## Background
Maintenance crews carry tools and spare units on their backs through plant areas where no cart can go: stairs, gratings, narrow doors, open yards. An integrator equips one such site and asks for a powered lower-body exoskeleton that takes the pack's weight to the ground. He fits each frame to its wearer on site with ordinary hex keys, and keeps the spares for the whole fleet, so kinds of parts should be few.

## Goals
- Carry 30 kg in packs up to 200 mm deep, hung by their 38 mm straps.
- Walk at 3.5 km/h, climb stairs, squat and step aside: hip 105° forward and 25° back, knee 105°, legs spread by 15°.
- Run for 2 hours at an average of 210 W.
- Let the battery be changed by hand, or charged in place.
- Let the feet be taken off by hand for cleaning.
- Let the empty frame hang on a hook by its own handle.

## Constraints
- 60 a year.
- Wearers from 1.70 to 1.90 m tall, in work boots up to size 46.
- At most 26 kg with its battery.
- Passes 750 mm doorways at any setting; at most 550 mm deep when standing.
- The site's chargers suit packs of 43.2 V nominal, and give 50.4 V and 5 A.
- Closing joints leave 25 mm for a finger, as in ISO 13854.
- A stop button within reach of either hand. With the power off, the wearer can still walk out.
- Outdoor use in rain and mud.

## Design

**What 30 kg does to one leg**

I start with the load, because it sizes everything below it. With its centre at the load bracket, the pack hangs about 207 mm behind the hip axis: 30 × 9.81 × 0.207 = 61 N·m. Back unit, battery and waist, some 6.5 kg at 0.15 m, add 10. In each step one hip holds it all, so it needs 71 N·m. A 200 mm pack has its centre 100 mm further back and asks for 100 N·m.

The sideways case is harder. With a frame of 23 kg, 53 kg stands on one leg: 520 N. At the widest hip setting the leg's plane is 220 mm from the middle, so the hip pivot sees 114 N·m.

A sprung or locking frame would hold a standing wearer, but lift nothing up a stair. So hips and knees are driven. Hip spread, leg rotation and ankles stay passive, since the wearer steers those himself.

**Drives that stay flat**

The obvious drive has its motor on top of the reducer. There the motor's solid shaft would close the joint's axis, where I want the wires, and its 36 mm would end 104 mm outside the leg's plane, beyond the casing's 100. In a doorway that counts twice. I put the motor beside the reducer and join them with a toothed belt. The belt also lets hip and knee share one motor and one housing principle with different ratios, which keeps the spares few.

The motor is an 80 × 36 mm outrunner of 0.9 N·m rated. I allow a quarter for losses:

- Hip: 0.9 × 28/20 × 80 × 0.75 = 75 N·m rated, against 71 needed. The current limit sets the peak at 120. The strain wave set is rated 82 and peaks at 178.
- Knee: 0.9 × 24/20 × 50 × 0.75 = 40 N·m rated and 80 at peak, on a set of 51 and 127. At peak it holds the 51 kg above it while their line passes within 80/(51 × 9.81) = 0.16 m of the knee. On a higher step the wearer's leg supplies the rest.

For speed I take a knee that straightens by 60° in 0.33 s at 3.5 km/h, a peak of about 286°/s. On 43.2 V the motor runs free at 3,670 rpm, which is 367°/s at the knee; on a nearly empty pack of 36 V it is 306.

One crossed roller bearing, 45 × 70 × 10 mm, carries each output. It sits 24 mm outside the leg's plane, so it sees 520 × 0.244 = 127 N·m. With the 520 N themselves that is 0.52 + 2 × 127/57.5 = 4.9 kN on its rollers. I must check that against the supplier's static rating.

The end stops are a hardened 8 mm pin in a closed groove of the yoke, where no finger reaches.

**From the pack to the floor**

The load bracket passes its weight to a back plate, and two bent tubes bring it down to the waist beam. Both hips at peak put 240 N·m into the tubes. Two of 18 × 1.2 mm have 250 mm³ each, so they see 480 MPa; a single one would see 960. I use hardened 42CrMo4. The tubes also carry the wires down.

Below each hip drive, a steel knuckle hangs on two 10 mm pins for the spread. A horn on it stops inward movement and takes the sideways moment at a lever of about 30 mm: 3.8 kN. The leg turns on the knuckle's 20 mm spindle. At its 15 mm bore it has 537 mm³. Sideways moment and hip peak together are √(114² + 120²) = 165 N·m, so about 310 MPa there, and 210 at the root, where the bore is only 7.5 mm. That is why the knuckle is quenched and tempered steel while its neighbours are 7075.

Thigh and shank are drawn 6061 tubes, 50 × 30 and 40 × 25 mm with 2 mm walls, sliding on bonded nylon glides. For length I weigh pinned holes against a screw. At the thigh the screw wins: it sets 100 mm without steps, while the wearer stands in the frame, and locks itself. Its price is 80 turns of M8 from end to end. The shank has a knob and seven holes, 10 mm apart.

Two spring cartridges centre the ankle. Each is preloaded to 32 N at 18 mm, which gives 0.6 N·m against a dropping toe. A lever drives a cone into the crank's tang; four turns free the foot, and a ball detent holds it meanwhile.

**Wires and the pack**

Loops beside the legs would catch on gratings, so power and data run through the hollow joint axes. The joint encoder therefore is a ring, read beside the wires.

Two hours at 210 W are 420 Wh. Twelve cells in series suit the site's chargers, and two in parallel give 43.2 V × 10 Ah = 432 Wh. The pack lies flat against the back plate, on a blind-mate dock behind a gasketed lid with four thumb screws. A capped socket charges it in place.

There are no brakes: a locked joint could throw the wearer. The stop button on the left shoulder strap cuts the motor supply and leaves the logic alive. When that supply goes, or the whole battery, the servo boards must short a loaded leg's hip and knee motors for some seconds on stored charge, so that the knee sinks and doesn't drop its 51 kg on the wearer, and the pack doesn't pull him over backward. They must do it in pulses that cap the torque, since a full short would all but lock a fast joint; how fast they give way has to be tested. The size of the store, the cap, and how a board knows that its leg is loaded when the foot boards are dead have still to be worked out.

**Making sixty a year**

At this number I commit to no moulds. Most loaded pieces are milled from 7075 plate, which asks for round inside corners and few set-ups; a housing's bearing seat and gear pilot are bored in one. Covers, cuffs and soles are PA12 printed from powder, mostly with 2 mm walls; closed boxes need holes to let the powder out. Most flat metal pieces are cut by laser.

Assembly starts at the waist beam with boards, tubes and back plate. Each drive is stacked in its housing, then belted and tensioned by sliding the motor. The hips are bolted on, the legs hung from them, then the buses threaded from waist to knee and the outer covers closed. For service, a hip's outer cover comes off with its latches and five screws and leaves the servo board open, with the belt behind it.

**Where it stands against the brief**

- Payload: to be tested with deep packs carried upright. Held without a break, the hip's 75 N·m rating bears only a load whose centre lies within 4/(30 × 9.81) = 14 mm of the bracket. A 200 mm pack's 100 N·m is within the peak only, and whoever stands long on one leg must lean forward by about 10°. In walking each hip bears it about half the time, which heats the motor like 100 × √0.5 = 71 N·m. That is close to 75, and swinging the leg adds to it, so the motor's heat must be measured; if it runs too hot, the hip needs a stronger one. The bracket's slots take 38 mm straps.
- Joint ranges: met, with 120° and 30° at the hip, 120° at the knee and 22° of spread.
- Walking speed: to be tested, above all on a low pack.
- Stairs and squats: not shown. Beyond 0.16 m from one knee, or about twice that with both, part of the load falls on the wearer's legs. How much that is on the site's stairs and in a deep squat has to be worked out, and the knee's drive must grow if it is too much for him.
- Run time: 432/210 = 2.06 h, met by a new pack only, and with only 3% to spare, its full charge must still be measured at this load; age and cold will take it below 2 h. A question to the buyer: may a worn pack be changed on the way, or must it grow?
- Battery by hand, charging in place and at 50.4 V, 5 A: met.
- Feet off by hand: met, with one plug to part.
- Wearers: met in the middle of the range, missed for many at both ends. The knee axis stands 509 to 569 mm above the insole. With knees at 0.285 of a person's height and 25 mm of boot sole, that suits 1.70 to 1.91 m. A shank 15 mm longer would suit nobody below 1.75 m: at 1.70 m its axis would be 14 mm too high. But 0.285 is an average: about half of all wearers of 1.70 m have lower knees than the frame reaches, and many of 1.90 m have higher ones. The shank's 60 mm of travel must grow both ways, by an amount to be worked out from measured wearers, and it must be tried on short wearers. The thigh's 396 to 496 mm cover the 417 to 466 that 0.245 of the height asks for.
- Boots: about 100 mm between the rims; to be tried in size 46.
- Mass: my budget is 20 kg and the sum of the parts about 23. That meets 26 kg, to be weighed.
- Doorway and depth: met, 649 mm at the widest setting and 466 mm deep without a pack. A 200 mm pack makes it 666 mm. Another question to the buyer: do his 550 mm count the pack? Then only 84 mm are left for it.
- Finger gaps: met behind the knee, where thigh block and cuff keep 25 mm from the shank. Missed further out, where housing and cover pass the shank sideways at 15 and 6.5 mm. Missed too at the passive hip pivots and the ankle, whose stops close face to face. All these places need firm covers that move along, keep fingers out and don't pinch at their own edges; their room in a fully bent joint and their wear in mud have to be tested.
- Stop button: met. Walking out unpowered: missed until loaded hips and knees give way slowly; then to be tested, since the wearer turns the gears backward and takes the load himself.
- Rain: seals and lapped seams, but hip and knee covers have air slots; to be tested.
- Hanging on a hook: met by calculation. In a snatch of 2 g an 8 mm bar would see 440 MPa of the 500 at which it yields, so the bar is 12 mm thick and sees 440 × (8/12)³ = 130 MPa. Close over the lid, some 12 mm of room would be tight for a gloved hand, so it stands 35 mm clear.
- Volume and hex keys: met by process and layout; not costed.
- Few kinds of spares: met in part. The drives share motor, bearings and servo board, but 17 made pieces have a left and a right version.

One more weakness: the ankle's roll axis lies 8 mm outside the tread, so the wearer's own foot must hold the sole flat, against about 4 N·m. The tread must reach out under the axis, unless a trial shows that he can hold this all day.

**Open points**

- The model that follows has neither the slowly yielding hips and knees nor the finger covers yet.
- Its release waits for both, for the shank's travel, for the wider tread or the trial that spares it, for the sums on stairs and squats, and for the hip's trial with a deep pack.
- The battery's size and the depth with a pack wait for the buyer's answers.

design.py (build123d, millimetres) builds the pieces and their assembly, and ends with product, the parts list, where each made piece names the folder of its shop programs. Part 1 of 6:

FILE: design.py
"""Powered lower-body exoskeleton: belt and strain wave drives at hips and knees, passive hip pivots and sprung ankles.

Pieces are drawn as seen from the wearer's right: X forward, Y up, Z outward. Leg pieces have their origin
on the hip, knee or ankle axis, in the leg's plane.
"""
import functools
import math

from build123d import *


# ---- Skeleton
HIP, KNEE, ANKLE, BACK = (0, 935), (36, 539), (29, 84), (-130, 1355)  # forward, above the floor
LEG_PLANE = 190  # from the middle
PAYLOAD = 30  # kg
HIP_RANGE, KNEE_RANGE = (-30, 120), (0, 120)
ABDUCTION, ROTATION, ANKLE_UP, ANKLE_DOWN, ROLL = (-2, 22), (-5, 30), 20, 30, 10
THIGH_TRAVEL, SHANK_TRAVEL, SHANK_STEP = 100, 60, 10

# ---- Fasteners and fits. Screws in metal threads go in with medium thread locker, but for knob, lever, thumb screws and lead screw.
PITCH = {3: 0.5, 4: 0.7, 5: 0.8, 6: 1, 8: 1.25, 10: 1.5}
CLEAR = {3: 3.4, 4: 4.5, 5: 5.5, 6: 6.6, 8: 9}
COUNTERBORE = {3: 6.5, 4: 8, 5: 9.5, 6: 11}
CAP_HEAD = {3: (5.5, 2.5), 4: (7, 3), 5: (8.5, 4), 6: (10, 5)}  # ISO 4762: head, key
LOW_KEY = {3: 2, 4: 2.5, 5: 3, 6: 4}  # ISO 7380, ISO 10642
INSERT = {3: 4, 4: 6}  # length by thread
WASHER = (4.3, 9, 0.8)  # ISO 7089, M4
RIVET_NUT, RIVET_HEAD = {3: (5, 6), 4: (6, 7)}, 0.5  # hole and length
DOWEL = (5, 16)  # ISO 8734
LEAD_IN, SLIP, PRESS, RING_FIT, RING_SLIP, SLIDE_PLAY = 0.4, 0.04, 0.02, 0.01, 0.02, 0.15  # seats and threads are masked for coating
GLIDE, GLIDE_PLAY, GLIDE_END = (5, 0.5), 0.15, 3  # nylon angles on the slides' corners: leg, thickness; play a side in the drawn tube; from the slide's end
LONG_GLIDE, SHORT_GLIDE, TELESCOPE_PLAY = 118, 86, GLIDE[1] + GLIDE_PLAY
PIVOT_D, PIVOT_BUSH, SPINDLE_BUSH, BARREL_BUSH = 10, (10, 12, 10, 18), (20, 22, 15, 26), (12, 14, 7, 20)  # bore, seat, length, flange
FLANGE = 1  # of each bush
WALL, PRINT_GAP, LIP = 2, 0.3, 3
BOARD_T, TIE_MOUNT, TIE_SLOT = 1.6, (12, 3.5), (3, 1.3)

# ---- Drive module, the same at hips and knees; its lug points along -X
YOKE_Z, YOKE_FLOOR, YOKE_WEB, YOKE_RIM, YOKE_R, YOKE_LOW_R, YOKE_BOSS_D, WIRE_GROOVE = 12, 3, 8, 4, 54, 40, 41, 16
YOKE_POCKET_D, YOKE_STEP, RIM_POCKET, HIP_RIM_POCKET, KNEE_RIM_POCKET = 75, (52, 6.5), (46.5, 11), (12, 46), (20, 94)  # step: across, level; pocket: radius, wide; its angles
YOKE_RIB, YOKE_RIB_Z = (212, 283), 0  # joins the hip yoke's rear lug to its boss: between these angles, to this level
YOKE_RELIEFS, YOKE_RELIEF_Z = [(22, 98), (142, 200)], 10  # its web is thinner on the far side
LID_D, LID_T, LID_PCD = 79, 1, 70
CROSS_ROLLER = (45, 70, 10)  # RB4510
HOUSING_Z, LUG_Z, SPLINE_Z, CARRIER_Z, DECK_Z, BOSS_Z = 19, 30, 54, 64, 68, 72
HOUSING_D, LUG_REACH, LUG_W = 86, 86, 46
CROWN_D, CROWN_Z, SCALLOP, DECK_RECESS = 84, 70.5, (8, 13), (33, 59)  # the screws on the crown pass under the belt; scallop: degrees each way, wide
LUG_BOLTS = [(x, y) for x in (-62, -78) for y in (-15, 15)]
LUG_DOWELS, DOWEL_OUT = [(-70, -18), (-70, 18)], 6
LUG_PORT, LUG_PORT_D = (-66, 0), 16
KNEE_BOLTS, KNEE_DOWELS = [(-64, -14), (-64, 10), (-80, -28), (-84, 0)], [(-72, -21), (-74, 5)]
KNEE_LUG = [(-19, 38.5), (-90.5, 3, 6), (-84.5, -40, 6), (-36, -4)]  # swept away from the shank of a fully bent knee
KNEE_ROOT, KNEE_BUTTRESS_Z = (60, 32), 42  # the knee's lug is thicker between crown and bolts: reach, level; the scallop above it is filled to this level
STOP_R, STOP_D, STOP_Z, STOP_PLAY = 48, 8, 6, 0.2
RING_D, RING_T, RING_PCD, SEAL = 85, 4, 78, (50, 58, 4)
HUB_PILOT, HUB_PILOT_H, HUB_BORE, HUB_FLOOR, HUB_PLATE = 18, 3, 10, 15, (52, 3)
RING_NIP, HUB_NIP = 0.2, 0.03  # gaps, so that the screws squeeze the bearing's rings; each hub is faced to suit its bearing
STACK_PCD, STACK_SEAT = 34, 16  # two screws that hold hub, plate, flexspline and spindle together until the yoke is on
SPLINE_D, SPLINE_PILOT, SPLINE_PILOT_H, SPLINE_PCD = 85, 67, 1.5, 75  # strain wave set, size 25
CUP_Z, CUP_D, CUP_BOSS, CUP_BOSS_T, CUP_BORE, OUTPUT_PCD = 32, 62, 40, 3, 20, 30
WAVE_Z, WAVE_D, WAVE_H, WAVE_WEB, WAVE_BORE, WAVE_PCD = 53, 60.6, 10, 6, 20, 31
# Each input bearing is pressed on the input shaft by one ring. The other ring slides, and a wave washer takes up the end float.
INNER_BEARING, INNER_BEARING_Z, OUTER_BEARING, OUTER_BEARING_Z, WAVE_WASHER = (15, 24, 5), 44, (17, 26, 5), 65, (21.5, 25.7, 0.6)
PILOT_Z, WAVE_WASHER_Z = CARRIER_Z + SPLINE_PILOT_H, OUTER_BEARING_Z + OUTER_BEARING[2]
BELL_D, SHAFT_BORE, SHAFT_END, FLAT = 38, 11.5, 82, 0.5
SPINDLE_TUBE, WIRE_BORE, MAGNET, MAGNET_Z = 10.6, 8, (9.6, 15, 2.5), 83
AXIS_LINER, AXIS_LINER_Z = (7, 7.9, 78), 8  # keeps the twisting wires off the metal
MOTOR_D, MOTOR_H, MOTOR_BASE, MOTOR_CORE, MOTOR_PILOT, MOTOR_SHAFT, MOTOR_PCD = 80, 36, 8, 68, 24, 10, 50
MOTOR_LEADS, LEAD_PORT_D = [(-25, 20), (-25, -20)], 14  # phases, sensors
BELT_PITCH, BELT_W, BELT_BACK, BELT_Z, PITCH_LINE = 5, 10, 1.7, 73.5, 0.57  # HTD 5M
GROOVE_W, GROOVE_DEPTH, PULLEY_Z, PULLEY_W, PULLEY_FLANGE, PULLEY_HOLES = 3.2, 2.2, 73, 11, 1.5, (28, 7)  # holes: circle, size
MOTOR_TEETH, HIP_TEETH, KNEE_TEETH, HIP_BELT, KNEE_BELT, HIP_REDUCTION, KNEE_REDUCTION = 20, 28, 24, 380, 475, 80, 50
HIP_RATING = {"rated": 75, "peak": 120, "speed": 192}  # trunk and payload ask 71 N m of one hip; the servo's current limit sets the peak
KNEE_RATING = {"rated": 40, "peak": 80, "speed": 360}
KNEE_MOTOR_X, MOTOR_SLIDE = -91, 2  # each way in its slots: it takes up twice as much belt
KNEE_LUG_TURN, KNEE_BOARD_TURN, HIP_BOARD, KNEE_BOARD = -72, -90, (-81, 0), (-88, 108)
ENCODER, ENCODER_FLAT, ENCODER_Z, BRIDGE_T, BRIDGE_TIE, BRIDGE_FEET = (11, 26, 2.5), 12, 86.5, 3.5, -15.5, [(0, -35), (0, 35)]
SERVO_BOARD, SERVO_POST = (78, 84), 20
SERVO_HOLES = [(x, y) for x in (-35, 35) for y in (-37, 37)]
HIP_BUS_WINDOW, KNEE_BUS_WINDOW = (-79, -51, -9, 9, 5), (-97, -79, 89, 117, 5)
BUS_SOCKETS, GAUGE_X, GAUGE_Y = (11, 22), (-28.5, -25, -21.5, -18, -14.5), 37  # on the servo board

# ---- Hip and knee covers
COVER_IN, COVER_OUT, COVER_IN_R = 23, 100, 5
HIP_R, HIP_EDGE_R, HIP_REAR, HIP_SEAM, HIP_FACET = 59, 16, -194, -176, 14
HIP_CREASE, HIP_BEAD_R, HIP_BEAD_X = [(-174, -54), (-163, -42, 6), (-100, -42)], 46, -68
NOSE_X, NOSE_R, NOSE_Z = -14, 49, (50, 62)  # the inner cover is drawn in for the adjuster of a spread and turned leg
HIP_CHIN, CHIN_Z = [(-196, -52, 3), (-186, -63, 6), (-104, -63, 12), (-92, -55), (-130, -55), (-140, -43), (-192, -43, 3)], (30, 94)
HIP_COVER_SCREWS, HIP_NOTCH, NOTCH_W = [(x, s * y) for x, y in ((-58, 47), (-166, 38)) for s in (-1, 1)], (-183, -33), 14
SURROUND_D, SURROUND_H, KEYHOLE, KEYHOLE_W, CAP_D, CAP_Z = 58, 3, -50, 20, 48, 100
LABEL, WINDOW, PORT, PORT_D, PIN_HOLE, NUB = (-173, -126, -33, -9, 2), (-116, -92, 33, 41, 2), (-146, 10), 6, (-168, 20), (-172, -164)
LATCH_X, LATCH_W, LATCH_T, LATCH_HOOK, LATCH_SCREW_Z = -84, 24, 2.5, (51, 88), 56
HOOD, HOOD_Z = [(-147, -63), (-140, -70, 6), (-118, -70, 6), (-111, -63)], (36, 60)
VENT_X, HIP_LOUVRES, KNEE_LOUVRES, LOUVRE = (-137, -129, -121), (-164, -157, -150), range(153, 196, 7), (40, 3)  # louvres face the wearer
HIP_CARRIER = [(42.5, 42.5, 42.5), (-40, 42.5, 10), (-50, 53, 6), (-66, 53, 6), (-76, 44, 10), (-172, 44, 10), (-189, 38, 5)]  # upper half
HIP_CARRIER_WINDOWS = [HIP_BUS_WINDOW, (-109, -55, 15, 33, 6), (-109, -55, -33, -15, 6), (-182, -166, -27, 27, 6)]
KNEE_SKIN = [(46, -47, 45), (46, 24.5, 40), (-39, 104, 60), (-39, 218, 48.5), (-136, 218, 48.5), (-136, 51.5, 24), (-15.5, -47, 40)]
KNEE_EDGE_R, KNEE_BEAD_Z, KNEE_PANEL, KNEE_TAB, KNEE_TAB_Z = 13, 84, 14, (12, 45.5, -56, -10, 3), 94
KNEE_NUBS, KNEE_NUB = [(77, 76), (89, 76)], (3, 4)  # on the rear edge: height, outward; across, long
KNEE_TOP_SCREWS, KNEE_COVER_SCREWS, KNEE_TRAY_SCREWS = [(-103, 205.5), (-72, 205.5)], [(-122, 62), (-62, 7)], [(-125, 122), (-51, 122)]
KNEE_CARRIER = [(42.5, -42.5, 42.5), (42.5, 19, 40), (-44, 100, 20), (-44, 165, 10), (-67, 211.5, 8), (-108, 211.5, 8), (-131, 165, 10), (-131, 56, 8), (-14.5, -42.5, 38)]
KNEE_CARRIER_OPENING = [(-114, 67, 4), (-114, 56, 5), (-62, 14, 8), (-44, 16, 5), (-32, 38, 30), (-6, 48, 5), (-27, 67, 8)]
KNEE_CARRIER_WINDOWS = [KNEE_BUS_WINDOW, (-119, -103, 76, 132, 5), (-73, -57, 76, 132, 5)]
GUARD, GUARD_T = [(-116, 24, 5), (-116, -38, 10), (-96, -64, 8), (-96, -90), (-17, -90), (-17, -45, 5), (-39, -27, 5), (-89, -27, 4), (-89, 24, 5)], 3
GUARD_PATH, GUARD_SCREWS = [(24, 20.5), (-83.5, 20.5, 5.5), (-83.5, 50)], [(-98, y) for y in (-20, -13, 13, 20)]  # height, outward
GUARD_HOLES = {8: (-51, -63), 3.5: (-28, -70)}

# ---- Hip pivots and thigh slide, from the hip axis
ABDUCTION_Y, LUG_DROP, SPINDLE_X = -72, 11, 22
YOKE_LUGS, KNUCKLE_CHEEKS, CHEEK_R = [(-11, 0), (31, 42)], [(-16, -12), (0.5, 8.5), (26, 30.5), (43, 47)], 10  # a cheek on each side of each lug
HINGE_PIN, PIN_SHOULDER, FORK_Y, APRON_Y = 20, 7, -58, -78
HORN, HORN_LAND, HORN_BLEND = (32, 7), 5, (16.5, 16)  # the adduction stop: long, thick at its tip; level of its land; centre of its blend
HORN_BACK = (19, -9.5, 20)  # the horn keeps the cheek's depth past its blend
KNUCKLE_Y, KNUCKLE_X, KNUCKLE_BEVEL = -97, (-16, 47), (6, 4)
YOKE_FLUTES, KNUCKLE_FLUTE, FLUTE_W = [(13, 38, -53), (13, 20, -63), (13, 20, -72)], (6, 20, -92), 5.2  # from, to, height
HIP_GROOVE = [(0, 0), (SPINDLE_X, -42), (SPINDLE_X, -70)]
KEEPER, KEEPER_T, KEEPER_SCREWS = (-86, -65, -8, 8, 4), 2, [(-82, -4), (-82, 4)]
SPINDLE_COLLAR, SPINDLE_FILLET, SPINDLE_BORE, SPINDLE_THROAT, SPINDLE_ROOT = (26, 2), 2, 15, 7.5, 11
CLIP, THRUST_WASHER = (19, 24, 1.2), (20.2, 25, 1)  # DIN 471: groove, outside, thickness
TURN_STOPS, TURN_STOP_R = [(26, 38, 8, 22), (23, 35.5, 6, 23)], 6.1  # the knuckle's inner and outer prong: its face from and to, thick, root
NECK_RELIEF = 2  # the slide's neck stands off the fillets of the prongs
THIGH_TUBE, THIGH_X, THIGH_TOP, TUBE_WALL = (50, 30), 29, -108, 2
TUBE_GUARD, TUBE_GUARDS = (6, 28, 1), (-123, -228)  # deep, high, thick
TUBE_FLUTE, TUBE_FLUTE_X, TUBE_FLUTE_Y, TUBE_DIMPLE, TUBE_DIMPLES = (3.2, 0.3), 17, (42, 178), (2.5, 0.8), [(-20.5, 64), (20.5, 64)]  # wide, deep; from the tube's middle and foot
SLIDE_END, NECK_X, NECK_W, NECK_EYE, BRACKET_Y, BRACKET_T, EYE_T = -272, (52, 78), 15, (87, 5), -60, 10, 7  # eye: forward, radius
SLIDE_WINDOW, SLIDE_LIP, SLIDE_POCKETS, SLIDE_WEB = (9.3, 46.8, -182, -151), 4, [(11.2, 46.8, -290, -170, 5), (36, 46.8, -160, -121, 5)], 3
SLIDE_HEAD, WEB_HOLES = 25.2, [(THIGH_X, y) for y in (-217, -237)]  # thicker round the bushes than under the glides
NOTCH_DEPTH, MILL_R = 7, 3.5
ADJUSTER_X, ADJUSTER_Z, EYE_R = 72, 30, 11
BRACKET_SCREWS = [(0, 58), (0, 72)]  # outward, forward
BARREL_D, BARREL_H, BARREL_NECK, ROD_D, ROD_H, ROD_Y, ROD_NUT = 42, 132, (30, 11), 28, 175, -253, 20
BARREL_BORE, GUIDE_BUSH = 39, (28, 32, 12)
LEAD_SCREW, ROD_BORE, ROD_SPIGOT, ROD_PIN, ROD_COLLAR, ROD_STUD = (8, 165), 25, 16, (4, 28), (30, 20), 10
ROD_END_BORE, ROD_TICK, ROD_TICK_PITCH = (19, 30), (0.9, 0.15), 10  # a tick comes out of the barrel for each 10 of length

# ---- Lower thigh and cuff, from the knee axis
THIGH_FOOT, BLOCK_TOP, BLOCK_IN, CHAMBER_Z = 104, 127, -15, 12
KNEE_GAP = [(-104, 88, 10), (-33, 47, 4)]  # the edge of block, plate and flange: it leaves 25 for a finger at the shank of a fully bent knee
THIGH_BLOCK = [(52, 31, 3), (52, BLOCK_TOP, 3), (-104, BLOCK_TOP, 8), KNEE_GAP[0], (-20, 39.5), (30, 31)]
CHAMBER = [(-88, 124, 6), (-101, 112, 6), (-101, 89, 5), (-92, 84, 5), (-64, 84, 5), (-64, 67.5, 5), (-33.5, 49.8, 5), (-20, 55.8, 30), (-6, 59, 20), (19, 61, 6), (19, 74, 5), (26, 76, 5), (26, 96, 5), (14, 99),
           (14, THIGH_FOOT + 6, 4), (-28, THIGH_FOOT + 6, 4), (-28, 98, 3), (-46, 98, 5), (-46, 124, 6)]
CHAMBER_FLOOR, REAR_POCKET, FRONT_POCKET = 16.5, [*CHAMBER[:4], (-46, 84, 6), CHAMBER[-1]], [(29, 52, 5), (49, 35, 4.5), (49, 124, 5), (29, 124, 5)]
MIDDLE_POCKET, MIDDLE_FLOOR, FRONT_FLOOR, BLOCK_PANELS = (-3, 18, 66, 95, 6), 15, 10.5, [(-2, 19, 62, 76, 3), (-8, 19, 80, 98, 3)]
TUBE_BOLTS, TUBE_SLEEVE, BOLT_BOSS, CHAMBER_TIE = [(-23, 118), (9, 118)], 8, (12, 1.5), (-62, 95)
COLLAR, COLLAR_SCREWS = (74, 38, 14), [(z, x) for z in (-7, 7) for x in (-31, 31)]  # long, wide, high; outward, forward
COLLAR_FLUTE, COLLAR_FLUTE_X = (FLUTE_W, 1), 24
ROD_BLOCK, ROD_BLOCK_Y, ROD_BLOCK_Z, ROD_BLOCK_SCREWS, END_PIN = (22, 40, 25), 93, 14.5, (-13, 13), (14, 22)
CUFF_PLATE, CUFF_PLATE_T = [(82, 59, 14), (82, BLOCK_TOP, 14), (-104, BLOCK_TOP, 8), *KNEE_GAP, (-14, 59, 20)], 2
CUFF_PLATE_WINDOW = [(-92, 89, 6), (-60, 86, 6), (-58, 69, 6), (15, 69, 6), (15, 109, 6), (-30, 109, 5), (-30, 98, 5), (-48, 98, 6), (-48, 121, 6), (-92, 121, 6)]
CUFF_SCREWS, BUCKLE_SCREWS = [(-70, 77), (-98, 121), (-39, 107), (24, 107), (24, 68)], [(64, 75), (64, 111)]
NOSE_SCREWS, NOSE_BOSS_D = [(48, y) for _, y in BUCKLE_SCREWS], 8  # hold the cuff plate to the block's front wall against the strap's pull
# The cuff's band is a closed box section. It rises behind the thigh, clear of the calf of a fully bent knee, and ends there:
# the strap is the cuff's inner side and front, and closes round thighs of 130 to 175 across
CUFF_X, CUFF_R, CUFF_T, CUFF_WALL, CUFF_BACK, CUFF_IN = -5, 91, 3, 2.2, 22, -162  # middle and radius of its hollow; flange; skin; thick behind; its end
CALF_R, CALF_Z, CUFF_NOSE = 65, -105, 4
CUFF_FLANGE = [*KNEE_GAP, (-16, 57, 20), (32, 57, 10), (32, BLOCK_TOP, 12), (-104, BLOCK_TOP)]
CUFF_SIDE = [(-120, 99), (-50, 57, 20), (0, 57, 8), (0, BLOCK_TOP, 8), (-48, BLOCK_TOP, 8), (-60, 188, 8), (-120, 188)]
CALF_SHIELD, CALF_SHIELD_Z, CALF_SHIELD_T = [(-132, 31, 2), (-78, 31, 10), (-58, 61.8), CUFF_SIDE[0], (-132, 80, 20)], -28, 12
CUFF_REAR = [(0, -180), (140, -180), (205, 0), (0, 0)]  # height, outward: its top slopes, and passes the belt's buckle
CUFF_PAD_T, CUFF_PAD_Y, CUFF_PAD_H, CUFF_PAD_WRAP, CUFF_PAD_TURN, SIDE_PAD = 6, 144, 32, 40, 10, (-6, 18, 61, 110, 8)
THIGH_STRAP_Y, THIGH_STRAP_X, STRAP_TAIL_W, WEBBING = (55, 131), (-97, 36, 103), 50, 2  # its clamp, its free end, its front
STRAP_ROOT_Y, STRAP_INNER = 120, [(-183, THIGH_STRAP_X[2], 80), (-183, -46, 60), (CUFF_IN - WEBBING / 2, -78, 12)]
STRAP_CLAMP, STRAP_CLAMP_PITCH, CAM_BUCKLE = (56, 12, 2), 32, (22, 12, 4.5)  # buckle: long, high, base

# ---- Shank, from the knee axis
SHANK_TUBE, SHANK_X, SHANK_TOP, SHANK_FOOT, TAIL_END = (40, 25), 32, -57, -344, -180
KNEE_GROOVE, TAIL_CHANNEL = [(0, 0), (SHANK_X, -46), (SHANK_X, -70)], (23, 44, -200, -62, 7)
STOP_GROOVE_W, PINCH_Y = 6.2, -109  # the tail keeps a land on each side of the stop screw's groove
CLAMP, CLAMP_X, KNOB_Y, SHANK_STOP_X, SHANK_STOP_Y = (59, 48, 33), 31, -84, 6, -96  # the stop screw is sunk
CLAMP_NECK, CLAMP_PANEL = (52, 8, 31), (15, 47, -100, -62, 3.2)
KNOB_PROFILE = [(0, -19), (2.6, -19), (3, -18.6), (3, -13), (4, -12), (4, -2.5), (3.1, -2.5), (3.1, 0), (11, 0), (12, 1), (12, 3), (16, 5), (16, 11), (14, 13), (0, 13)]
UNLOCKED = 9 * 360
KNOB_PCD, KNOB_PIN, INDEX_D, KNOB_GAP = 23, (3, 20), 6.2, 1.7  # its cone seats in the index hole before its head lands
SHANK_COVER = [(56, -121), (24, -121, 3), (24, -175, 6), (42, -193, 6), (42, -260, 6), (30, -276, 6), (30, -310, 2), (56, -310)]
SHANK_BOX = [(56, -121), (52.3, -121), (52.3, -340), (84, -338, 5), (94, -330, 6), (94, -153, 8)]
FLAP_STEP = [(44, -176), (26, -176), (36, -190, 6), (36, -265, 6), (32, -277), (44, -277)]
SHANK_BOX_W, FLAP_T, SHANK_COVER_SCREW, SHANK_FRONT_SCREW_Y = 38, 3, (39, -136), -301
CRANK_SCREW, SHANK_PORT_Y, GROMMET = (40, -327), -187, (2.8, 7, 10)  # grommet: bore, hole, rim
FOOT_BOARD, FOOT_BOARD_Y, FOOT_HOLES, SHORT_POST = (72, 24), -245, [(-21, 0), (21, 0)], 6

# ---- Ankle and foot, from the ankle axis
CRANK = [(-11, 24, 5), (11, 24, 5), (11, 56, 4), (35, 56, 4), (35, 73, 8), (67, 105, 2), (56.85, 107, 3.5), (56.85, 146, 2), (21.15, 146, 2), (21.15, 104, 6), (-11, 79, 8)]
CRANK_WINDOW, CRANK_LINE = (25, 40, 112, 142, 5), [(35, 78), (47, 90)]
SOLE_PLUG, PLUG_WAY, PLUG_D, PLUG_CLIP = (16, 67), 40, 11, (10, 1.2)  # an M8 plug pair on the crank's inner side, parted before the foot comes off; its clip: long, wall
CRANK_FLUTE, TANG_T, TANG_Y, TANG_W = [(26, 81), (33, 88)], 10, 95, 22
SHELF_Y, SHELF_X, SEAT_Y, ANKLE_Z, CHEEK_T, ANKLE_R = 10, 26, 16, (-6, 30), 9, 10
JAW_X, JAW_Y, JAW_Z, TOWER, STUD_Y = 23, 51, 8, (8, 76, 19), 38
JAW_PLATE, JAW_PLATE_T, JAW_PLATE_Z, JAW_SCREWS = (-22, 22, 24.5, 40, 3), 2, -5.1, [(-17, 29), (17, 29)]  # closes the tang's pocket
DETENT_Y, DETENT_D, BALL_D, BALL_OUT, PLUNGER_LONG = 42, 3, 3.5, 0.8, 15
LINK_Z, LINK_T, LINK_W, WING_X, WING_Y, ROLL_Y, LINK_FOOT = 12, 16, 20, 25, -13, -28, 10
SPRING_X, SPRING_Z, CARTRIDGE, CARTRIDGE_BORE, PLUNGER = 18, 15, (13, 69), 8.5, (6, 21.2, 8.2, 4)  # stem, long, head, high
ANKLE_SPRING = {"wire": 1.3, "outer": 8, "active_coils": 24, "free_length": 62, "fitted_length": 52.7, "ends": "closed"}
LEVER, LEVER_T, LEVER_SLOT = [(-9, -21, 4), (8, -21, 4), (8, 8, 10), (-8, 71, 4), (-26, 71, 4), (-9, -2, 20)], 12, [(-15, 62), (-4, 16)]
LEVER_X, STUD_D, STUD_GAP, STUD_DOG, DOG_HOLE = -48, 14, 1, (4, 3), 4.2  # the stud's cone seats in the tang; four turns free it
INDEX_PCD, INDEX_HOLES, INDEX_PIN, INDEX_OUT, LEVER_PULL = 10, 8, (2, 6), 2.5, 3  # the lever is pulled back, and set upright in steps of 45 degrees
LEVER_SCREW, LEVER_FLOOR = (5, 14, 9, 3, 6), 5  # shoulder, its length, head, its height, length of the M4
LEVER_SPRING = {"wire": 0.6, "outer": 7.5, "active_coils": 4, "free_length": 14, "fitted_length": LEVER_SCREW[1] - LEVER_FLOOR, "ends": "closed"}
HEEL_BLOCK = [(-35, -80, 2), (111, -80, 2), (111, -29, 6), (94, -13, 6), (51, -13, 8), (36, 3, 1.5), (33, 3, 1), (29, -17, 4.1), (-35, -17, 3)]
HEEL_PANEL, HEEL_Z = [(-33, -73, 12), (104, -73, 12), (104, -31, 6), (91, -19, 6), (-33, -19)], (-2, 4, 7, 22)
HEEL_POCKETS = [(-30, -19, -67, -50, 4), (18, 51, -70, -50, 4), (65, 79, -70, -50, 4), (31, 46, -46, -22, 4), (58, 78, -46, -22, 4)]
HEEL_BOSS, HEEL_FLUTE, HEEL_OVAL, HEEL_LINE = (-26, 26, -47, -17, 3), [(80, -38), (92, -29)], [(31, -53), (39, -53)], [(32, -45.5), (94, -45.5)]
SOLE_SCREWS, NUT_PLATE, NUT_PLATE_T = [(x, -60) for x in (-12, 11, 58, 86)], (-7, 7, -14, 14, 5), 5  # through the sole's rim, into plates that also bear on the upper ledge
LEDGE, LEDGES, LEDGE_X = 7, [(-80, -77), (-50, -46)], (-33, 109)  # the heel block's channel for the rim: deep, each ledge's levels, its ends
CUSHION, CENTRING_PIN = (3.6, 13, 5), (4, 12)  # a rubber ring, squeezed round a pin in the link, centres the roll
LACE_HOOK, LACE_HOOK_W, LACE_HOOK_T, LACE_HOOK_SCREWS = [(103, -35), (112, -35, 4), (119, -29, 5), (129, -41)], 5, 3, [(106, -32), (106, -40)]
SOLE_Y, TREAD_T, INSOLE_T, FILM_T = (-80, -57), 4, 3, 0.5
SOLE_PLAN = [(-124, -71, 48), (-2, -71, 22), (-2, 227, 50), (-124, 227, 44)]  # outward, forward; 100 between the rims, for boots up to size 46
SOLE_SIDE, TOE_Y = [(-72, -74), (-64, -78), (-51, -80), (175, -80), (181, -78), (212, -78), (216, -75), (228, -75), (228, -59), (218, -59), (216, -57), (-48, -57), (-50, -59), (-72, -59)], -78
SOLE_HOLLOW = [(-70, -71.5), (-63, -75), (-50, -76.8), (-18, -76.8), (-8, -78), (174, -78), (180, -76), (211, -76), (215, -73), (226, -73), (226, -61.5), (217, -61.5), (215, -59.5), (-46, -59.5), (-50, -62), (-70, -62)]
SOLE_RIBS, SOLE_RIB, CROSS_RIBS = range(-104, -20, 18), (1.5, -80, 230), [-42, *(x for x, _ in SOLE_SCREWS[::3])]  # rib: thick, from, to
POWDER_HOLES, POWDER_PORTS = [(-95, 24), (-41, 24), (-41, 188), (-95, 170)], (-51, -27, 24, 180)  # under the insole, clear of heel and ball; through the ribs
SOLE_PANEL, CLEATS, RIM_RUN_OUT, RIM_HAUNCH = (155, 206, -75, -62, 2), range(-20, 170, 20), (18, 24), (24, 9)  # the top skin thickens toward the rim: wide, deep
TREAD_X, TOE_PAD_X, INSOLE_X = (-51, 175), (182, 204), (-34, 216)
SOLE_PADS, SOLE_OUTLET, POTTING = [(-63, -12), (-92, 140), (-38, 130), (-74, 195)], (-14, -42), (6, 7, 5)  # the lead leaves the film inside the rim
FOOT_STRAP_X, FOOT_STRAP_W, FOOT_STRAP = (52, 52 + STRAP_CLAMP_PITCH), 25, [(-42, -3), (-21, -3, 6), (-21, -128, 3), (-12.5, -128, 3), (-12.5, -58)]  # height, outward; drawn tight with its tail folded back, it lets out by 140 for a boot
FOOT_TONGUE, FOOT_BUCKLE_Z = [(-25, -40), (-25, -125, 16), (-58, -125)], -38
FOOT_STRAP_SCREWS, RIM = (-34, -49), 11
HEEL_CLIP_SCREWS, HEEL_CLIP_T, HEEL_EYE = [(-19, -37), (-19, -24)], 3, (-45, -11, -14.5)
HEEL_STRAP_Y, HEEL_STRAP = -30.5, [(-3, -12), (-3, -35, 7), (-129.5, -35, 12), (-129.5, 36)]  # outward, forward; drawn tight, it lets out by 30, which takes a boot's heel to the sole's end
HEEL_POST, HEEL_BUCKLE_X, HEEL_BUCKLE_THREADS = (-23, -1, -63, -17, 4), -12, [(0, -7), (0, 7)]

# ---- Waist, from the hip axis; Z from the middle
BACK_TUBE_D, BACK_TUBE_WALL, BACK_TUBE_Z, BEND_R = 18, 1.2, 80, 45  # hardened chrome-moly: 480 MPa at a hip's peak torque
BACK_TUBE = [(-119, -30), (-119, 46, BEND_R), (-139, 90, BEND_R), (-139, 211, BEND_R), (-123, 301, BEND_R), (-123, 454)]
SADDLE, SADDLE_PITCH, SADDLE_GAP, SADDLE_SEAT = (42, 22, 12), 30, 0.3, 10.5  # wide, high, thick
BEAM_X, BEAM_Y, BEAM_Z, BEAM_END, WAIST_SADDLES = (-110, -102), (-58, 36), 169, 25, (-22, 27)
TUBE_BUSH = (14, 15.5, 7, 17)
BEAM_POCKETS = {5: [(-51, -14, -44, 44, 7), (-8, 29, -44, 44, 7), (-13, 18, 57, 97, 7), (-13, 18, -97, -57, 7)], 2.5: [(-45, 23, 103, 128, 7), (-45, 23, -128, -103, 7), (-51, -31, 69, 97, 7), (-51, -31, -84, -57, 7), (-8, 8, 140, 165, 7), (-8, 8, -165, -140, 7)]}  # by their webs
WIDTH_SLIDE, WIDTH_WEB, WIDTH_HOLES, WIDTH_BOLTS, WIDTH_BOLT_Y, WIDTH_END = (16, 48), 3, range(112, 163, 10), (142, 162), 15, 105  # each side widens by 30, in steps of 10
ARM, ARM_Z, ARM_FLOOR, ARM_BAYS, ARM_WINDOW = (-136, -55.5, -32, 32, 4), (-19, 19), 12, [(-87, -71, -29.5, 29.5, 7), (-105.5, -96.5, -29, 29, 4.2)], (-107, -85, -9, 9, 5)
HIP_PLATE_R, HIP_PLATE_T, HIP_PLATE_SCREWS = 61, 5, [(x, y) for x in (-66, -92) for y in (-28, 28)]
HIP_PLATE_WINDOWS, HIP_PAD, HIP_PAD_T = [[(-48, -16, 8), (-20, -32, 20), (42, -32, 10), (42, 24, 14), (6, 48, 26), (-48, 16, 8)], [(-93, -20, 4), (-58, -12, 4), (-58, 12, 4), (-93, 20, 4)]], (-60, 44, -46, 52, 40), 5
HIP_PLATE_FOOT = -46
HIP_PLATE = [(-100, -35, 4), (-62, -35, 20), (-20, HIP_PLATE_FOOT, 20), (40, HIP_PLATE_FOOT), (80, -43, 4), (80, -7, 6), (48, 33), (-20, 54), (-62, 35, 20), (-100, 35, 4)]
BELT_Y, WAIST_BELT_W, WAIST_BELT_T = -25, 32, 3
BELT_PLATE, BELT_PLATE_X, BELT_SCREWS = (30, 28, 2), 61, [(x, y) for x in (-10, 10) for y in (-8, 8)]
BELT_OUT = LEG_PLANE + ARM_Z[0] - HIP_PLATE_T - WAIST_BELT_T / 2
WAIST_BELT, KEEPER_TURN, BUCKLE = [(44, BELT_OUT), (235, BELT_OUT, 120), (235, 22)], 24, (10, 72, 44)  # forward, outward
ANCHOR = [(-128, 32), (-82, 32), (-82, 58, 3), (-54, 60, 2), (-54, 66, 3), (-68, 73, 6), (-90, 81, 2), (-91, 89, 1), (-95, 89, 1), (-95, 79), (-104, 74, 6), (-104, 63, 5), (-98, 60), (-98, 50, 3), (-128, 50, 2)]  # its deep foot, behind the hip cover
ANCHOR_T, ANCHOR_SCREWS, ANCHOR_EYES = 10, [(0, -122), (0, -110)], [(-98, 69), (-66, 66)]
CORD = [(-64, 1002, 183), (0, 1022, 176), (80, 1066, 145), (114, 1130, 98), (127, 1182, 75)]  # forward, above the floor, outward
LUMBAR_PAD = (90, 268, 12)
WAIST_COVER_X, WAIST_COVER_Z, WAIST_COVER_SCREWS = -170, 134, [(y, z) for y in (-51, 29) for z in (-120, 120)]
POWER_BUTTON, BUTTON_GUARD, PANEL_HOLE, SMALL_HOLE, SWITCH_DEPTH = (10, -20), (22, 28, 5), 16, 12, 12
STOP_HEAD, POWER_HEAD = [(9, 0), (9, 8), (12, 8), (12, 18, 3), (0, 18)], [(9.5, 0), (9.5, 2, 0.8), (6, 2), (6, 4, 0.5), (0, 4)]
ASSIST_HEAD, SOCKET_HEAD = [(7, 0), (7, 1.5, 0.6), (4.5, 1.5), (4.5, 3, 0.5), (0, 3)], [(8, 0), (8, 2, 0.5), (7, 2), (7, 6, 1), (0, 6)]
POWER_BOARD, POWER_BOARD_Y, POWER_HOLES = (110, 54), -28, [(x, y) for x in (-50, 50) for y in (-22, 22)]
BATTERY_PADS, BATTERY_PAD_D = [(39, -20), (25, -20)], 4.4  # the battery's lead is soldered in
LEAD_POST, LEAD_POST_Z, LEAD_POST_W = [(0, -53), (0, -33), (-41, -34, 2), (-41, -41, 2), (-5, -41, 1), (-5, -53, 1)], 62, 10  # and tied to a post beside the board
LEAD_POST_SCREW, LEAD_POST_PEG, LEAD_BAR, LEAD_BAR_D, LEAD_BAR_L = -48, -37, (-36, -40), 6, 8
BRAKE_RESISTOR, BRAKE_SCREW = (-8, 8, -5, 16, 5), (-45, -96)  # TO-247, on the beam as its heat sink: its outline from the screw, and its thickness
TUBE_SEAL, SEAL_BEAD, WAIST_DRAINS = (17.6, 34, 2), 0.4, [(z, -134) for z in (-110, 0, 110)]  # hole, collar, thickness
MAIN_BOARD, MAIN_BOARD_Y, MAIN_HOLES = (110, 30), 17, [(x, y) for x in (-50, 50) for y in (-10, 10)]

# ---- Back unit, from its middle
BACK_PLATE_X, BACK_PLATE, BACK_SADDLES = (-8, -2), (-76, 80, -107.5, 107.5, 12), (-52, 24)
BACK_OPENING = [(-62, -57, 10), (63, -57, 10), (63, -26, 6), (46, -26, 6), (46, 57, 10), (-62, 57, 10)]
BACK_WINDOWS = [(y0, y1, *sorted((s * 62, s * z)), 6) for y0, y1, z in ((36, 68, 90), (-40, 12, 87)) for s in (-1, 1)]
# The pack is 24 cells of size 21700 in two staggered layers, with 30 of its width for its protection. With the lid off it is drawn back off its dock,
# and lifted out between the handle and the load bracket
BATTERY, BATTERY_Y, BATTERY_DRAW, BATTERY_PLAY, LINER_T = (45, 148, 178), -4, 20.5, 0.5, 0.5
BATTERY_PAD, BATTERY_PAD_X, BATTERY_PAD_Y, RAIL_Y = (10, 130, 3), -55.5, (-64, 56), (-40, 34)  # the lid squeezes the pads by a third
DOCK, DOCK_FLANGE, DOCK_SHELL, DOCK_CUPS, DOCK_SCREWS, DOCK_TIE_Z = (56, 0), (12.5, 39.1, 1), (8.4, 25.2, 7), 7, [(0, -16.65), (0, 16.65)], 42  # D-sub 7W2, shell size A
CHARGE_SOCKET, CHARGE_Z = (11, 54), -118  # in the front shell's left wall
SHELL_X, SHELL_Y, SHELL_Z, SHOULDER_Z = -42, (-84, 87), 110, 97
SKIRT = [(-42, -70), (-42, -122, 20), (-39, -142, 20), (-48, -171, 3), (-42, -177, 3), (-35, -172, 3), (-5, -113, 4), (-10, -105, 4), (-10, -70)]
SKIRT_ROOM = [(-39.5, -87), (-39.5, -122, 20), (-36, -143, 20), (-44, -170), (-40, -180), (10, -180), (10, -87)]
SKIRT_PLAN = [(-70, 109.5), (-110, 109.5, 30), (-180, 76), (-180, -76), (-110, -109.5, 30), (-70, -109.5)]
LID_SEAT = [(SHELL_X, SHELL_Y[0]), (SHELL_X, 50, 10), (-26, SHELL_Y[1])]  # the shell's rear face, which slants forward at its top
GASKET_T, GASKET_W, LID_GAP, LID_BROW = 3, 5.5, 2, [(-23, 88.5), (-23, 90.5), (-34, 97, 6)]  # the brow sheds rain beyond the gasket
SHELL_BAND, BAND_H = [(-2, -39), (-2, 41), (-26, 41, 3), (-39, 22, 3), (-39, -26, 3), (-14, -39, 3)], 2
BAND_PANEL, BAND_DIMPLE, FRONT_BAND, BAND_GROOVE, SHELL_CREASE = (-13, -2, -36, 17), (-8, -28), (-2, 20, -39, 41), [(12, -25), (12, 33)], [(-15, -40), (-42, -135)]
SHELL_SCREWS, FRONT_SCREWS = [(-66, z) for z in (-100, 100)], [(y, z) for y in (-69, 70) for z in (-55, 55)]
LID_SCREW_Z, LID_SCREW_X, THUMB_HEAD = (-55, 55), -48, (11, 5)  # four captive thumb screws, in scallops of the lid
LID_BOSSES = [(-88, SHELL_X, 12), (79, -29, 25)]  # height, face, and the screw's length
FRONT_SEAT = 6.5
FRONT_SHELL = [(-2, *SHELL_Y, SHELL_Z, 10), (6, -86.5, 88, 113, 18), (12, -86.5, 108, 116, 26), (18, -86, 113, 117, 30), (23, -82, 112, 115, 30), (26, -74, 108, 110, 28)]
FRONT_ROOM = [(-3, -81.5, 82.5, 107.5, 12), (8, -84.5, 86, 111.5, 17), (13.5, -84.5, 106, 114, 25), (18, -83.5, 110.5, 115, 28), (22, -80, 110, 113, 28), (24, -74, 106, 109, 26)]
BATTERY_LID = [(-20, -99, 97, 96, 12), (-44, -99, 97, 96, 12), (-50, -93, 93, 95, 14), (-56, -84, 85, 93, 12), (-58, -79, 79, 91, 10)]
LID_ROOM = [(-20, -97, 95, 94, 10), (-43.5, -97, 95, 94, 10), (-49, -91, 91, 93, 12), (-54.5, -82.5, 83.5, 91, 10), (-56, -78.5, 78, 89.5, 8)]
HANDLE_BAR, HANDLE_D, HANDLE_T, HANDLE_ARM_T, HANDLE_LEG, HANDLE_SCREWS = (-19, 136), 12, 8, 5, (55, 76), (60, 71)  # each cheek's leg passes through the shell to the back plate
HANDLE_CHEEK = [(-44.5, 44, 3), (-39.5, HANDLE_LEG[0], MILL_R), (BACK_PLATE_X[0], HANDLE_LEG[0]), (BACK_PLATE_X[0], HANDLE_LEG[1]), (-32.5, HANDLE_LEG[1], 1.6), (-14.6, 134.7), (-23.4, 137.3), (-50, 56, 5)]
HANDLE_WINDOW, HANDLE_FLUTE = (-30, -22.5, 60, 71, 3.2), [(-44, 57), (-38, 72)]
MOUNT_BLOCK, MOUNT_SCREWS, EAR_SCREWS = (-38, -8, -15, 15, 2), (-9, 9), [(-31, 0), (-21, 0)]
MOUNT_T, EAR, EAR_T = 12, [(-60, -20, 3), (-14, -20, 20), (-14, 20, 20), (-60, 20, 3)], 5
EAR_TENON, TENON_DEPTH = (-38, -16, -7, 7, 2), 3  # passes the load's moment into a groove of the mount block
LOAD_BRACKET = [(-81, -45), (-54, -45, 2), (-54, -27, 3), (-36, -24, 3), (-36, 21, 3), (-67, 19, 3), (-67, 14), (-81, 14)]
LOAD_T, LOAD_PATH, LOAD_SCREWS = 5, [(-119.5, -36), (-119.5, -77.5, 9), (119.5, -77.5, 9), (119.5, -36)], [(x, y) for x in (-55, -44) for y in (-13, 13)]
BACK_PAD, STRAP_Z, STRAP_W, STRAP_PLATE, STRAP_BOLTS = (-35, 105, -46, 46, 16), 75, 50, (68, 46, 2), (-22, 4)
STRAP_START, STRAP_ARCH, STRAP_R, STRAP_LEAN, STRAP_FRONT, STRAP_TAIL = -33, (145, 33), 111, 11, 163, (30, 57, 50)  # tail: turn, length, radius
PAD_T, PAD_START, PAD_TAIL = 12, 18, 28
STERNUM_AT, STERNUM_W, STERNUM_STRAP = 123, 16, [(1, 98), (1, 44, 8), (27, 30, 8), (27, 12)]  # down the strap's front
STERNUM_BUCKLE, D_RING_AT = (12, 44, 24), 37
POD, POD_FLANGE, POD_SWITCHES, POD_OUTLET = (15, 27, STRAP_W), (40, 1.5), (10, -14), (4, 12, -3)  # on the left strap, behind the sternum buckle: stop and assist button
CONTROL_PORT, CONTROL_TAPES = (68, -95), (STRAP_LEAN, 55, 100, 140)  # their lead's grommet, and its tapes round the shoulder


# ---------------------------------------------------------------- Sketches and features
ALONG_X, ALONG_Y, ALONG_Z = Plane.YZ, Plane.ZX, Plane.XY  # sketched in (y, z), (z, x) and (x, y)
FAR = 400


def polar(r, angle, about=(0, 0)):
    return about[0] + r * math.cos(math.radians(angle)), about[1] + r * math.sin(math.radians(angle))


def bolt_circle(pcd, count, start=0):
    return [polar(pcd / 2, start + 360 * k / count) for k in range(count)]


def moved(spots, by=(0, 0), turn=0):
    return [polar(math.hypot(x, y), math.degrees(math.atan2(y, x)) + turn, by) for x, y in spots]


def rounded_edges(corners, closed):
    """Lines and tangent arcs through corners (x, y) or (x, y, radius)."""
    at, runs = [Vector(*c[:2]) for c in corners], []
    for k, c in enumerate(corners):
        if len(c) < 3 or c[2] <= 0:
            runs.append([at[k]])
            continue
        a, b = (at[k - 1] - at[k]).normalized(), (at[(k + 1) % len(at)] - at[k]).normalized()
        half = math.acos(a.dot(b)) / 2
        runs.append([at[k] + a * (c[2] / math.tan(half)), at[k] + (a + b).normalized() * (c[2] / math.sin(half) - c[2]), at[k] + b * (c[2] / math.tan(half))])
    edges = []
    for run, following in zip(runs, runs[1:] + runs[:1] * closed):
        if len(run) == 3:
            edges.append(Edge.make_three_point_arc(*run))
        if (following[0] - run[-1]).length > 1e-5:
            edges.append(Edge.make_line(run[-1], following[0]))
    return edges


def offset_corners(corners, by, closed=True):
    """The same corners, moved to the left of their run."""
    at, out = [Vector(*c[:2]) for c in corners], []
    for k, c in enumerate(corners):
        a, b = (at[k] - at[k - 1]).normalized(), (at[(k + 1) % len(at)] - at[k]).normalized()
        if not closed:
            a, b = (b if k == 0 else a), (a if k == len(at) - 1 else b)
        p = at[k] + Vector(-a.Y - b.Y, a.X + b.X) * (by / (1 + a.dot(b)))
        out.append((p.X, p.Y, c[2] - by * math.copysign(1, a.cross(b).Z) if any(c[2:]) else 0))
    return out


def sketch(edges):
    face = Face(Wire(edges))
    return Sketch([face if face.normal_at().Z > 0 else -face])


def outline(corners, inset=0):
    return sketch(rounded_edges(offset_corners(corners, inset) if inset else corners, True))


def strip(path, t):
    """The section of a sheet or strap whose middle follows the path."""
    return outline(offset_corners(path, t / 2, False) + offset_corners(path, -t / 2, False)[::-1])


def rect(x0, x1, y0, y1, r=0):
    return outline([(x0, y0, r), (x1, y0, r), (x1, y1, r), (x0, y1, r)])


def grown(sizes, by):
    """The sizes of a rectangle that is larger all round."""
    return [v + s * by for v, s in zip(sizes, (-1, 1, -1, 1, 1))]


def centred(w, h, r=0, at=(0, 0)):
    return rect(at[0] - w / 2, at[0] + w / 2, at[1] - h / 2, at[1] + h / 2, r)


def disc(d, at=(0, 0)):
    return sketch([Edge.make_circle(d / 2, Plane((*at, 0)))])


def hexagon(across):
    return outline(bolt_circle(across / math.cos(math.pi / 6), 6))


def slot(a, b, w):
    turn = math.degrees(math.atan2(b[1] - a[1], b[0] - a[0]))
    ends = [[Vector(*polar(w / 2, turn + start + k * 90, c)) for k in range(3)] for c, start in ((b, -90), (a, 90))]
    return sketch([Edge.make_three_point_arc(*ends[0]), Edge.make_line(ends[0][2], ends[1][0]), Edge.make_three_point_arc(*ends[1]), Edge.make_line(ends[1][2], ends[0][0])])


def arc_slot(r, first, last, w):
    """A slot round the origin, between two angles."""
    sides = [[polar(r + s * w / 2, a) for a in (first, (first + last) / 2, last)] for s in (-1, 1)]
    ends = [[polar(w / 2, a + s * k * 90, polar(r, a)) for k in range(3)] for a, s in ((first, -1), (last, 1))]
    return sketch([Edge.make_three_point_arc(*points) for points in (sides[0], ends[1], sides[1], ends[0])])


def pad(shape, start, end, on=ALONG_Z, mode=Mode.ADD):
    """Extrudes a sketch between two levels."""
    return extrude(on.offset(start) * shape, amount=abs(end - start), dir=on.z_dir * math.copysign(1, end - start), mode=mode)


def pocket(shape, start, end, on=ALONG_Z):
    pad(shape, start, end, on, Mode.SUBTRACT)


def trim(shape, on=ALONG_Z):
    pad(shape, -FAR, FAR, on, Mode.INTERSECT)


def discs(spots, d):
    return Sketch([disc(d, at).face() for at in spots])


def holes(spots, d, start=-FAR, end=FAR, on=ALONG_Z):
    pocket(discs(spots, d), start, end, on)


def tapped(spots, m, start, end, on=ALONG_Z):
    """Blind threads, drilled three pitches deeper."""
    holes(spots, m, start, end, on)
    holes(spots, round(m - PITCH[m], 1), start, end + math.copysign(3 * PITCH[m], end - start), on)


def counterbored(spots, m, seat, way, on=ALONG_Z):
    holes(spots, CLEAR[m], on=on)
    holes(spots, COUNTERBORE[m], seat, way * FAR, on)


def countersunk(spots, m, face, on=ALONG_Z):
    holes(spots, CLEAR[m], on=on)
    for u, v in spots:
        with Locations(on.location * Pos(u, v, face)):
            Cone(m / 2, 1.12 * m + 0.1, 0.62 * m + 0.1, align=(Align.CENTER, Align.CENTER, Align.MAX), mode=Mode.SUBTRACT)


def insert_holes(spots, m, face, way, on=ALONG_Z):
    holes(spots, m + 1, face, face + way * (INSERT[m] + 2), on)


def chamfered(profile):
    """(radius, z) corners, of which a third number chamfers one."""
    points = []
    for k, corner in enumerate(profile):
        here = Vector(*corner[:2])
        near = [Vector(*profile[j % len(profile)][:2]) for j in (k - 1, k + 1)]
        points += [here + (n - here).normalized() * corner[2] for n in near] if len(corner) > 2 else [here]
    return [(p.X, p.Y) for p in points]


def turned(profile):
    revolve(Plane.XZ * outline(chamfered(profile)), Axis.Z)

def lofted(rows, mode=Mode.ADD):
    loft([ALONG_X.offset(x) * rect(low, high, -half, half, r).face() for x, low, high, half, r in rows], ruled=True, mode=mode)


def cushion(shape, start, end, start_r, end_r):
    """A prism with both rims rounded."""
    with BuildPart() as p:
        pad(shape, start, end)
        fillet(p.edges().group_by(Axis.Z)[-1], end_r)
        if start_r > 0:
            fillet(p.edges().group_by(Axis.Z)[0], start_r)
    return p.part


def other_hand(part):
    with BuildPart() as p:
        mirror(part, about=Plane.XY)
    return p.part


# ---------------------------------------------------------------- Sizes that follow from the others
RING_SCREWS, SPLINE_SCREWS, OUTPUT_SCREWS = bolt_circle(RING_PCD, 6, 30), bolt_circle(SPLINE_PCD, 8, 22.5), bolt_circle(OUTPUT_PCD, 8)
WAVE_SCREWS, MOTOR_SCREWS, HUB_LID_SCREWS = bolt_circle(WAVE_PCD, 4), bolt_circle(MOTOR_PCD, 4), bolt_circle(LID_PCD, 3)
STACK_SCREWS, SCALLOPS = bolt_circle(STACK_PCD, 2, 22.5), range(0, 360, 360 // len(SPLINE_SCREWS))
ROLLER_TOP, SERVO_Z, SET_SCREW_Z = HOUSING_Z + CROSS_ROLLER[2], DECK_Z + SERVO_POST, PULLEY_Z + 5
SEAL_Z = HOUSING_Z - SEAL[2] - 1
SLIDE_TOP, CLIP_Y = KNUCKLE_Y - SPINDLE_COLLAR[1] - FLANGE, SLIDE_WINDOW[3] - THRUST_WASHER[2] - 0.1
FORK_FLOOR = ABDUCTION_Y - LUG_DROP * math.cos(math.radians(ABDUCTION[1])) - YOKE_Z * math.sin(math.radians(ABDUCTION[1]))  # the lugs land on it
NECK_TOP, JOURNAL = BRACKET_Y - (BRACKET_T - EYE_T) / 2, FLANGE + EYE_T + 0.2  # the journal is the adjuster barrel's
THIGH_LENGTH = HIP[1] + THIGH_TOP - KNEE[1] - THIGH_FOOT
TUBE_X, ROD_X = THIGH_X - KNEE[0], ADJUSTER_X - KNEE[0]  # from the knee axis
CUFF_Z = BLOCK_IN - CUFF_PLATE_T
CUFF_MIDDLE = (CUFF_Z - CUFF_T - CUFF_R, CUFF_X)
CUFF_PLAN = [(CUFF_Z, FAR), (CUFF_IN, FAR), (CUFF_IN, CUFF_X - CUFF_R - CUFF_BACK, 10), (CUFF_Z, CUFF_X - CUFF_R - CUFF_BACK, 6)]  # its square corner is a gusset
CUFF_PAD_R = CUFF_R - CUFF_PAD_T / 2
CUFF_PAD_PEAK = polar(CUFF_PAD_R / math.cos(math.radians(CUFF_PAD_WRAP)), CUFF_PAD_TURN - 90, CUFF_MIDDLE)
CUFF_PAD_ENDS = [polar(CUFF_PAD_R * math.tan(math.radians(CUFF_PAD_WRAP)) + 2, CUFF_PAD_TURN + a, CUFF_PAD_PEAK) for a in (CUFF_PAD_WRAP, 180 - CUFF_PAD_WRAP)]
CUFF_PAD = [CUFF_PAD_ENDS[0], (*CUFF_PAD_PEAK, CUFF_PAD_R), CUFF_PAD_ENDS[1]]
BUCKLE_SLOT_Z, THIGH_STRAP_MID = CUFF_Z - CAM_BUCKLE[2] - WEBBING / 2, sum(THIGH_STRAP_Y) / 2
THIGH_STRAP = [(BUCKLE_SLOT_Z, THIGH_STRAP_X[1]), (BUCKLE_SLOT_Z, THIGH_STRAP_X[2], 27), *STRAP_INNER, (CUFF_IN - WEBBING / 2, THIGH_STRAP_X[0] - 12)]
STRAP_SCREWS = [(THIGH_STRAP_X[0], STRAP_ROOT_Y + s * STRAP_CLAMP_PITCH / 2) for s in (-1, 1)]
BUCKLE_THREADS = [(0, y - THIGH_STRAP_MID) for _, y in BUCKLE_SCREWS]
STUD_COLLAR = -LEVER_X - LEVER[1][0] - JAW_X - STUD_GAP
WING_TOPS = [(SHELF_Y - WING_X * math.sin(math.radians(a))) / math.cos(math.radians(a)) for a in (ANKLE_DOWN, ANKLE_UP)]  # each wing's tip is a stop
SEATS = [SEAT_Y, SEAT_Y + WING_TOPS[1] - WING_TOPS[0]]
ROLL_FLOOR = ROLL_Y - LINK_FOOT * math.cos(math.radians(ROLL)) - LINK_T / 2 * math.sin(math.radians(ROLL))
CUSHION_Y = ROLL_FLOOR - CUSHION[2] - 1.3
HEEL_BUCKLE_SCREWS = moved(HEEL_BUCKLE_THREADS, (HEEL_BUCKLE_X, HEEL_STRAP_Y))
SLIDE_MID_X = BEAM_X[0] - WIDTH_SLIDE[0] / 2
TUBE_FEET, BACK_TUBE_BORE = [(s * BACK_TUBE_Z, BACK_TUBE[0][0]) for s in (-1, 1)], BACK_TUBE_D - 2 * BACK_TUBE_WALL
MOUNT_Z, EAR_Z = SHELL_Z - WALL - MOUNT_T / 2, SHELL_Z + BAND_H
CHEST = polar(STRAP_R, STRAP_LEAN, STRAP_ARCH)
STRAP_X, STRAP_KNEE = STRAP_ARCH[0] - STRAP_R, polar(STRAP_FRONT, STRAP_LEAN - 90, CHEST)
STRAP_BENDS = [(STRAP_X, STRAP_ARCH[1] + STRAP_R / math.tan(math.radians(STRAP_LEAN / 2)), STRAP_R), (*STRAP_KNEE, STRAP_TAIL[2])]
SHOULDER_STRAP = [(STRAP_X, STRAP_START), *STRAP_BENDS, polar(STRAP_TAIL[1], STRAP_LEAN - STRAP_TAIL[0] - 90, STRAP_KNEE)]
SHOULDER_PAD = offset_corners([(STRAP_X, PAD_START), *STRAP_BENDS, polar(PAD_TAIL, STRAP_LEAN - STRAP_TAIL[0] - 90, STRAP_KNEE)], -(WEBBING + PAD_T) / 2, False)
SHELL_FRONT, BATTERY_X = FRONT_SHELL[-1][0], BACK_PLATE_X[0] - LINER_T
BATTERY_BAY = grown((BATTERY_Y - BATTERY[1] / 2, BATTERY_Y + BATTERY[1] / 2, -BATTERY[2] / 2, BATTERY[2] / 2, 6), BATTERY_PLAY)
HATCH_X, HATCH = BATTERY_X - BATTERY_DRAW, (BATTERY_BAY[0], SHELL_Y[1] - GASKET_W, *BATTERY_BAY[2:4], 2)
HANDLE_Z, GASKET_PATH = SHOULDER_Z + HANDLE_T / 2, offset_corners(LID_SEAT, LID_GAP - GASKET_T / 2, False)
HANDLE_END = HANDLE_Z - HANDLE_ARM_T / 2
TAIL_GROOVE = [(SHANK_X - SHANK_TUBE[0] / 2 + TUBE_WALL + TELESCOPE_PLAY, y, 0) for y in (SHANK_STOP_Y - SHANK_TRAVEL - 2.5 + STOP_GROOVE_W / 2, SHANK_STOP_Y + 2)]
FLAP_Z = SHANK_TUBE[1] / 2 + SLIDE_PLAY  # inside the shank cover
TUBE_FLUTES = [[(s * TUBE_FLUTE_X, y, THIGH_TUBE[1] / 2) for y in TUBE_FLUTE_Y] for s in (-1, 1)]
COLLAR_FLUTES = [[(t * COLLAR_FLUTE_X, COLLAR[2] / 2, s * COLLAR[1] / 2) for t in (-1, 1)] for s in (-1, 1)]


def tip_radius(teeth):
    return teeth * BELT_PITCH / (2 * math.pi) - PITCH_LINE


def belt_centres(belt, teeth):
    straight, step = belt - BELT_PITCH * (teeth + MOTOR_TEETH) / 2, 2 * (tip_radius(teeth) - tip_radius(MOTOR_TEETH))
    return round((straight + math.sqrt(straight ** 2 - 2 * step ** 2)) / 4, 1)


HIP_MOTOR, KNEE_MOTOR = (-belt_centres(HIP_BELT, HIP_TEETH), 0), (KNEE_MOTOR_X, round(math.sqrt(belt_centres(KNEE_BELT, KNEE_TEETH) ** 2 - KNEE_MOTOR_X ** 2), 1))


def saddle_screws(heights):
    return [(y, s * BACK_TUBE_Z + t * SADDLE_PITCH / 2) for y in heights for s in (-1, 1) for t in (-1, 1)]


# ---------------------------------------------------------------- Drive module
def scallops(angles):
    sweep, wide = SCALLOP
    return [arc_slot(CROWN_D / 2, a - sweep, a + sweep, wide) for a in angles]


def crown(angles):
    """The ring that takes the circular spline's screws, scalloped between them."""
    return disc(CROWN_D) - scallops(angles)


def housing(lug, roots, bolts, dowels, top=LUG_Z):
    """roots: near the inside corners between ring and lug."""
    with BuildPart() as p:
        pad(disc(HOUSING_D) + lug, HOUSING_Z, top)
        fillet(inside_corners(p, roots), 7)
        pad(crown(SCALLOPS), top, SPLINE_Z)
        holes([(0, 0)], CROSS_ROLLER[1], HOUSING_Z, ROLLER_TOP)  # H7 for the crossed roller bearing
        holes([(0, 0)], SPLINE_PILOT)  # H7 for the circular spline
        tapped(RING_SCREWS, 3, HOUSING_Z, HOUSING_Z + 7)
        tapped(SPLINE_SCREWS, 4, SPLINE_Z, SPLINE_Z - 10)
        holes(bolts, 6)
        holes(dowels, DOWEL[0] - PRESS)
        holes([(-STOP_R, 0)], STOP_D - PRESS)
    return p.part


def make_reducer_housing():
    half = LUG_W / 2
    with BuildPart() as p:
        add(housing(rect(-LUG_REACH, 0, -half, half, 7), [(-HOUSING_D / 2, s * half) for s in (-1, 1)], LUG_BOLTS, LUG_DOWELS))
        holes([LUG_PORT], LUG_PORT_D)
    return p.part
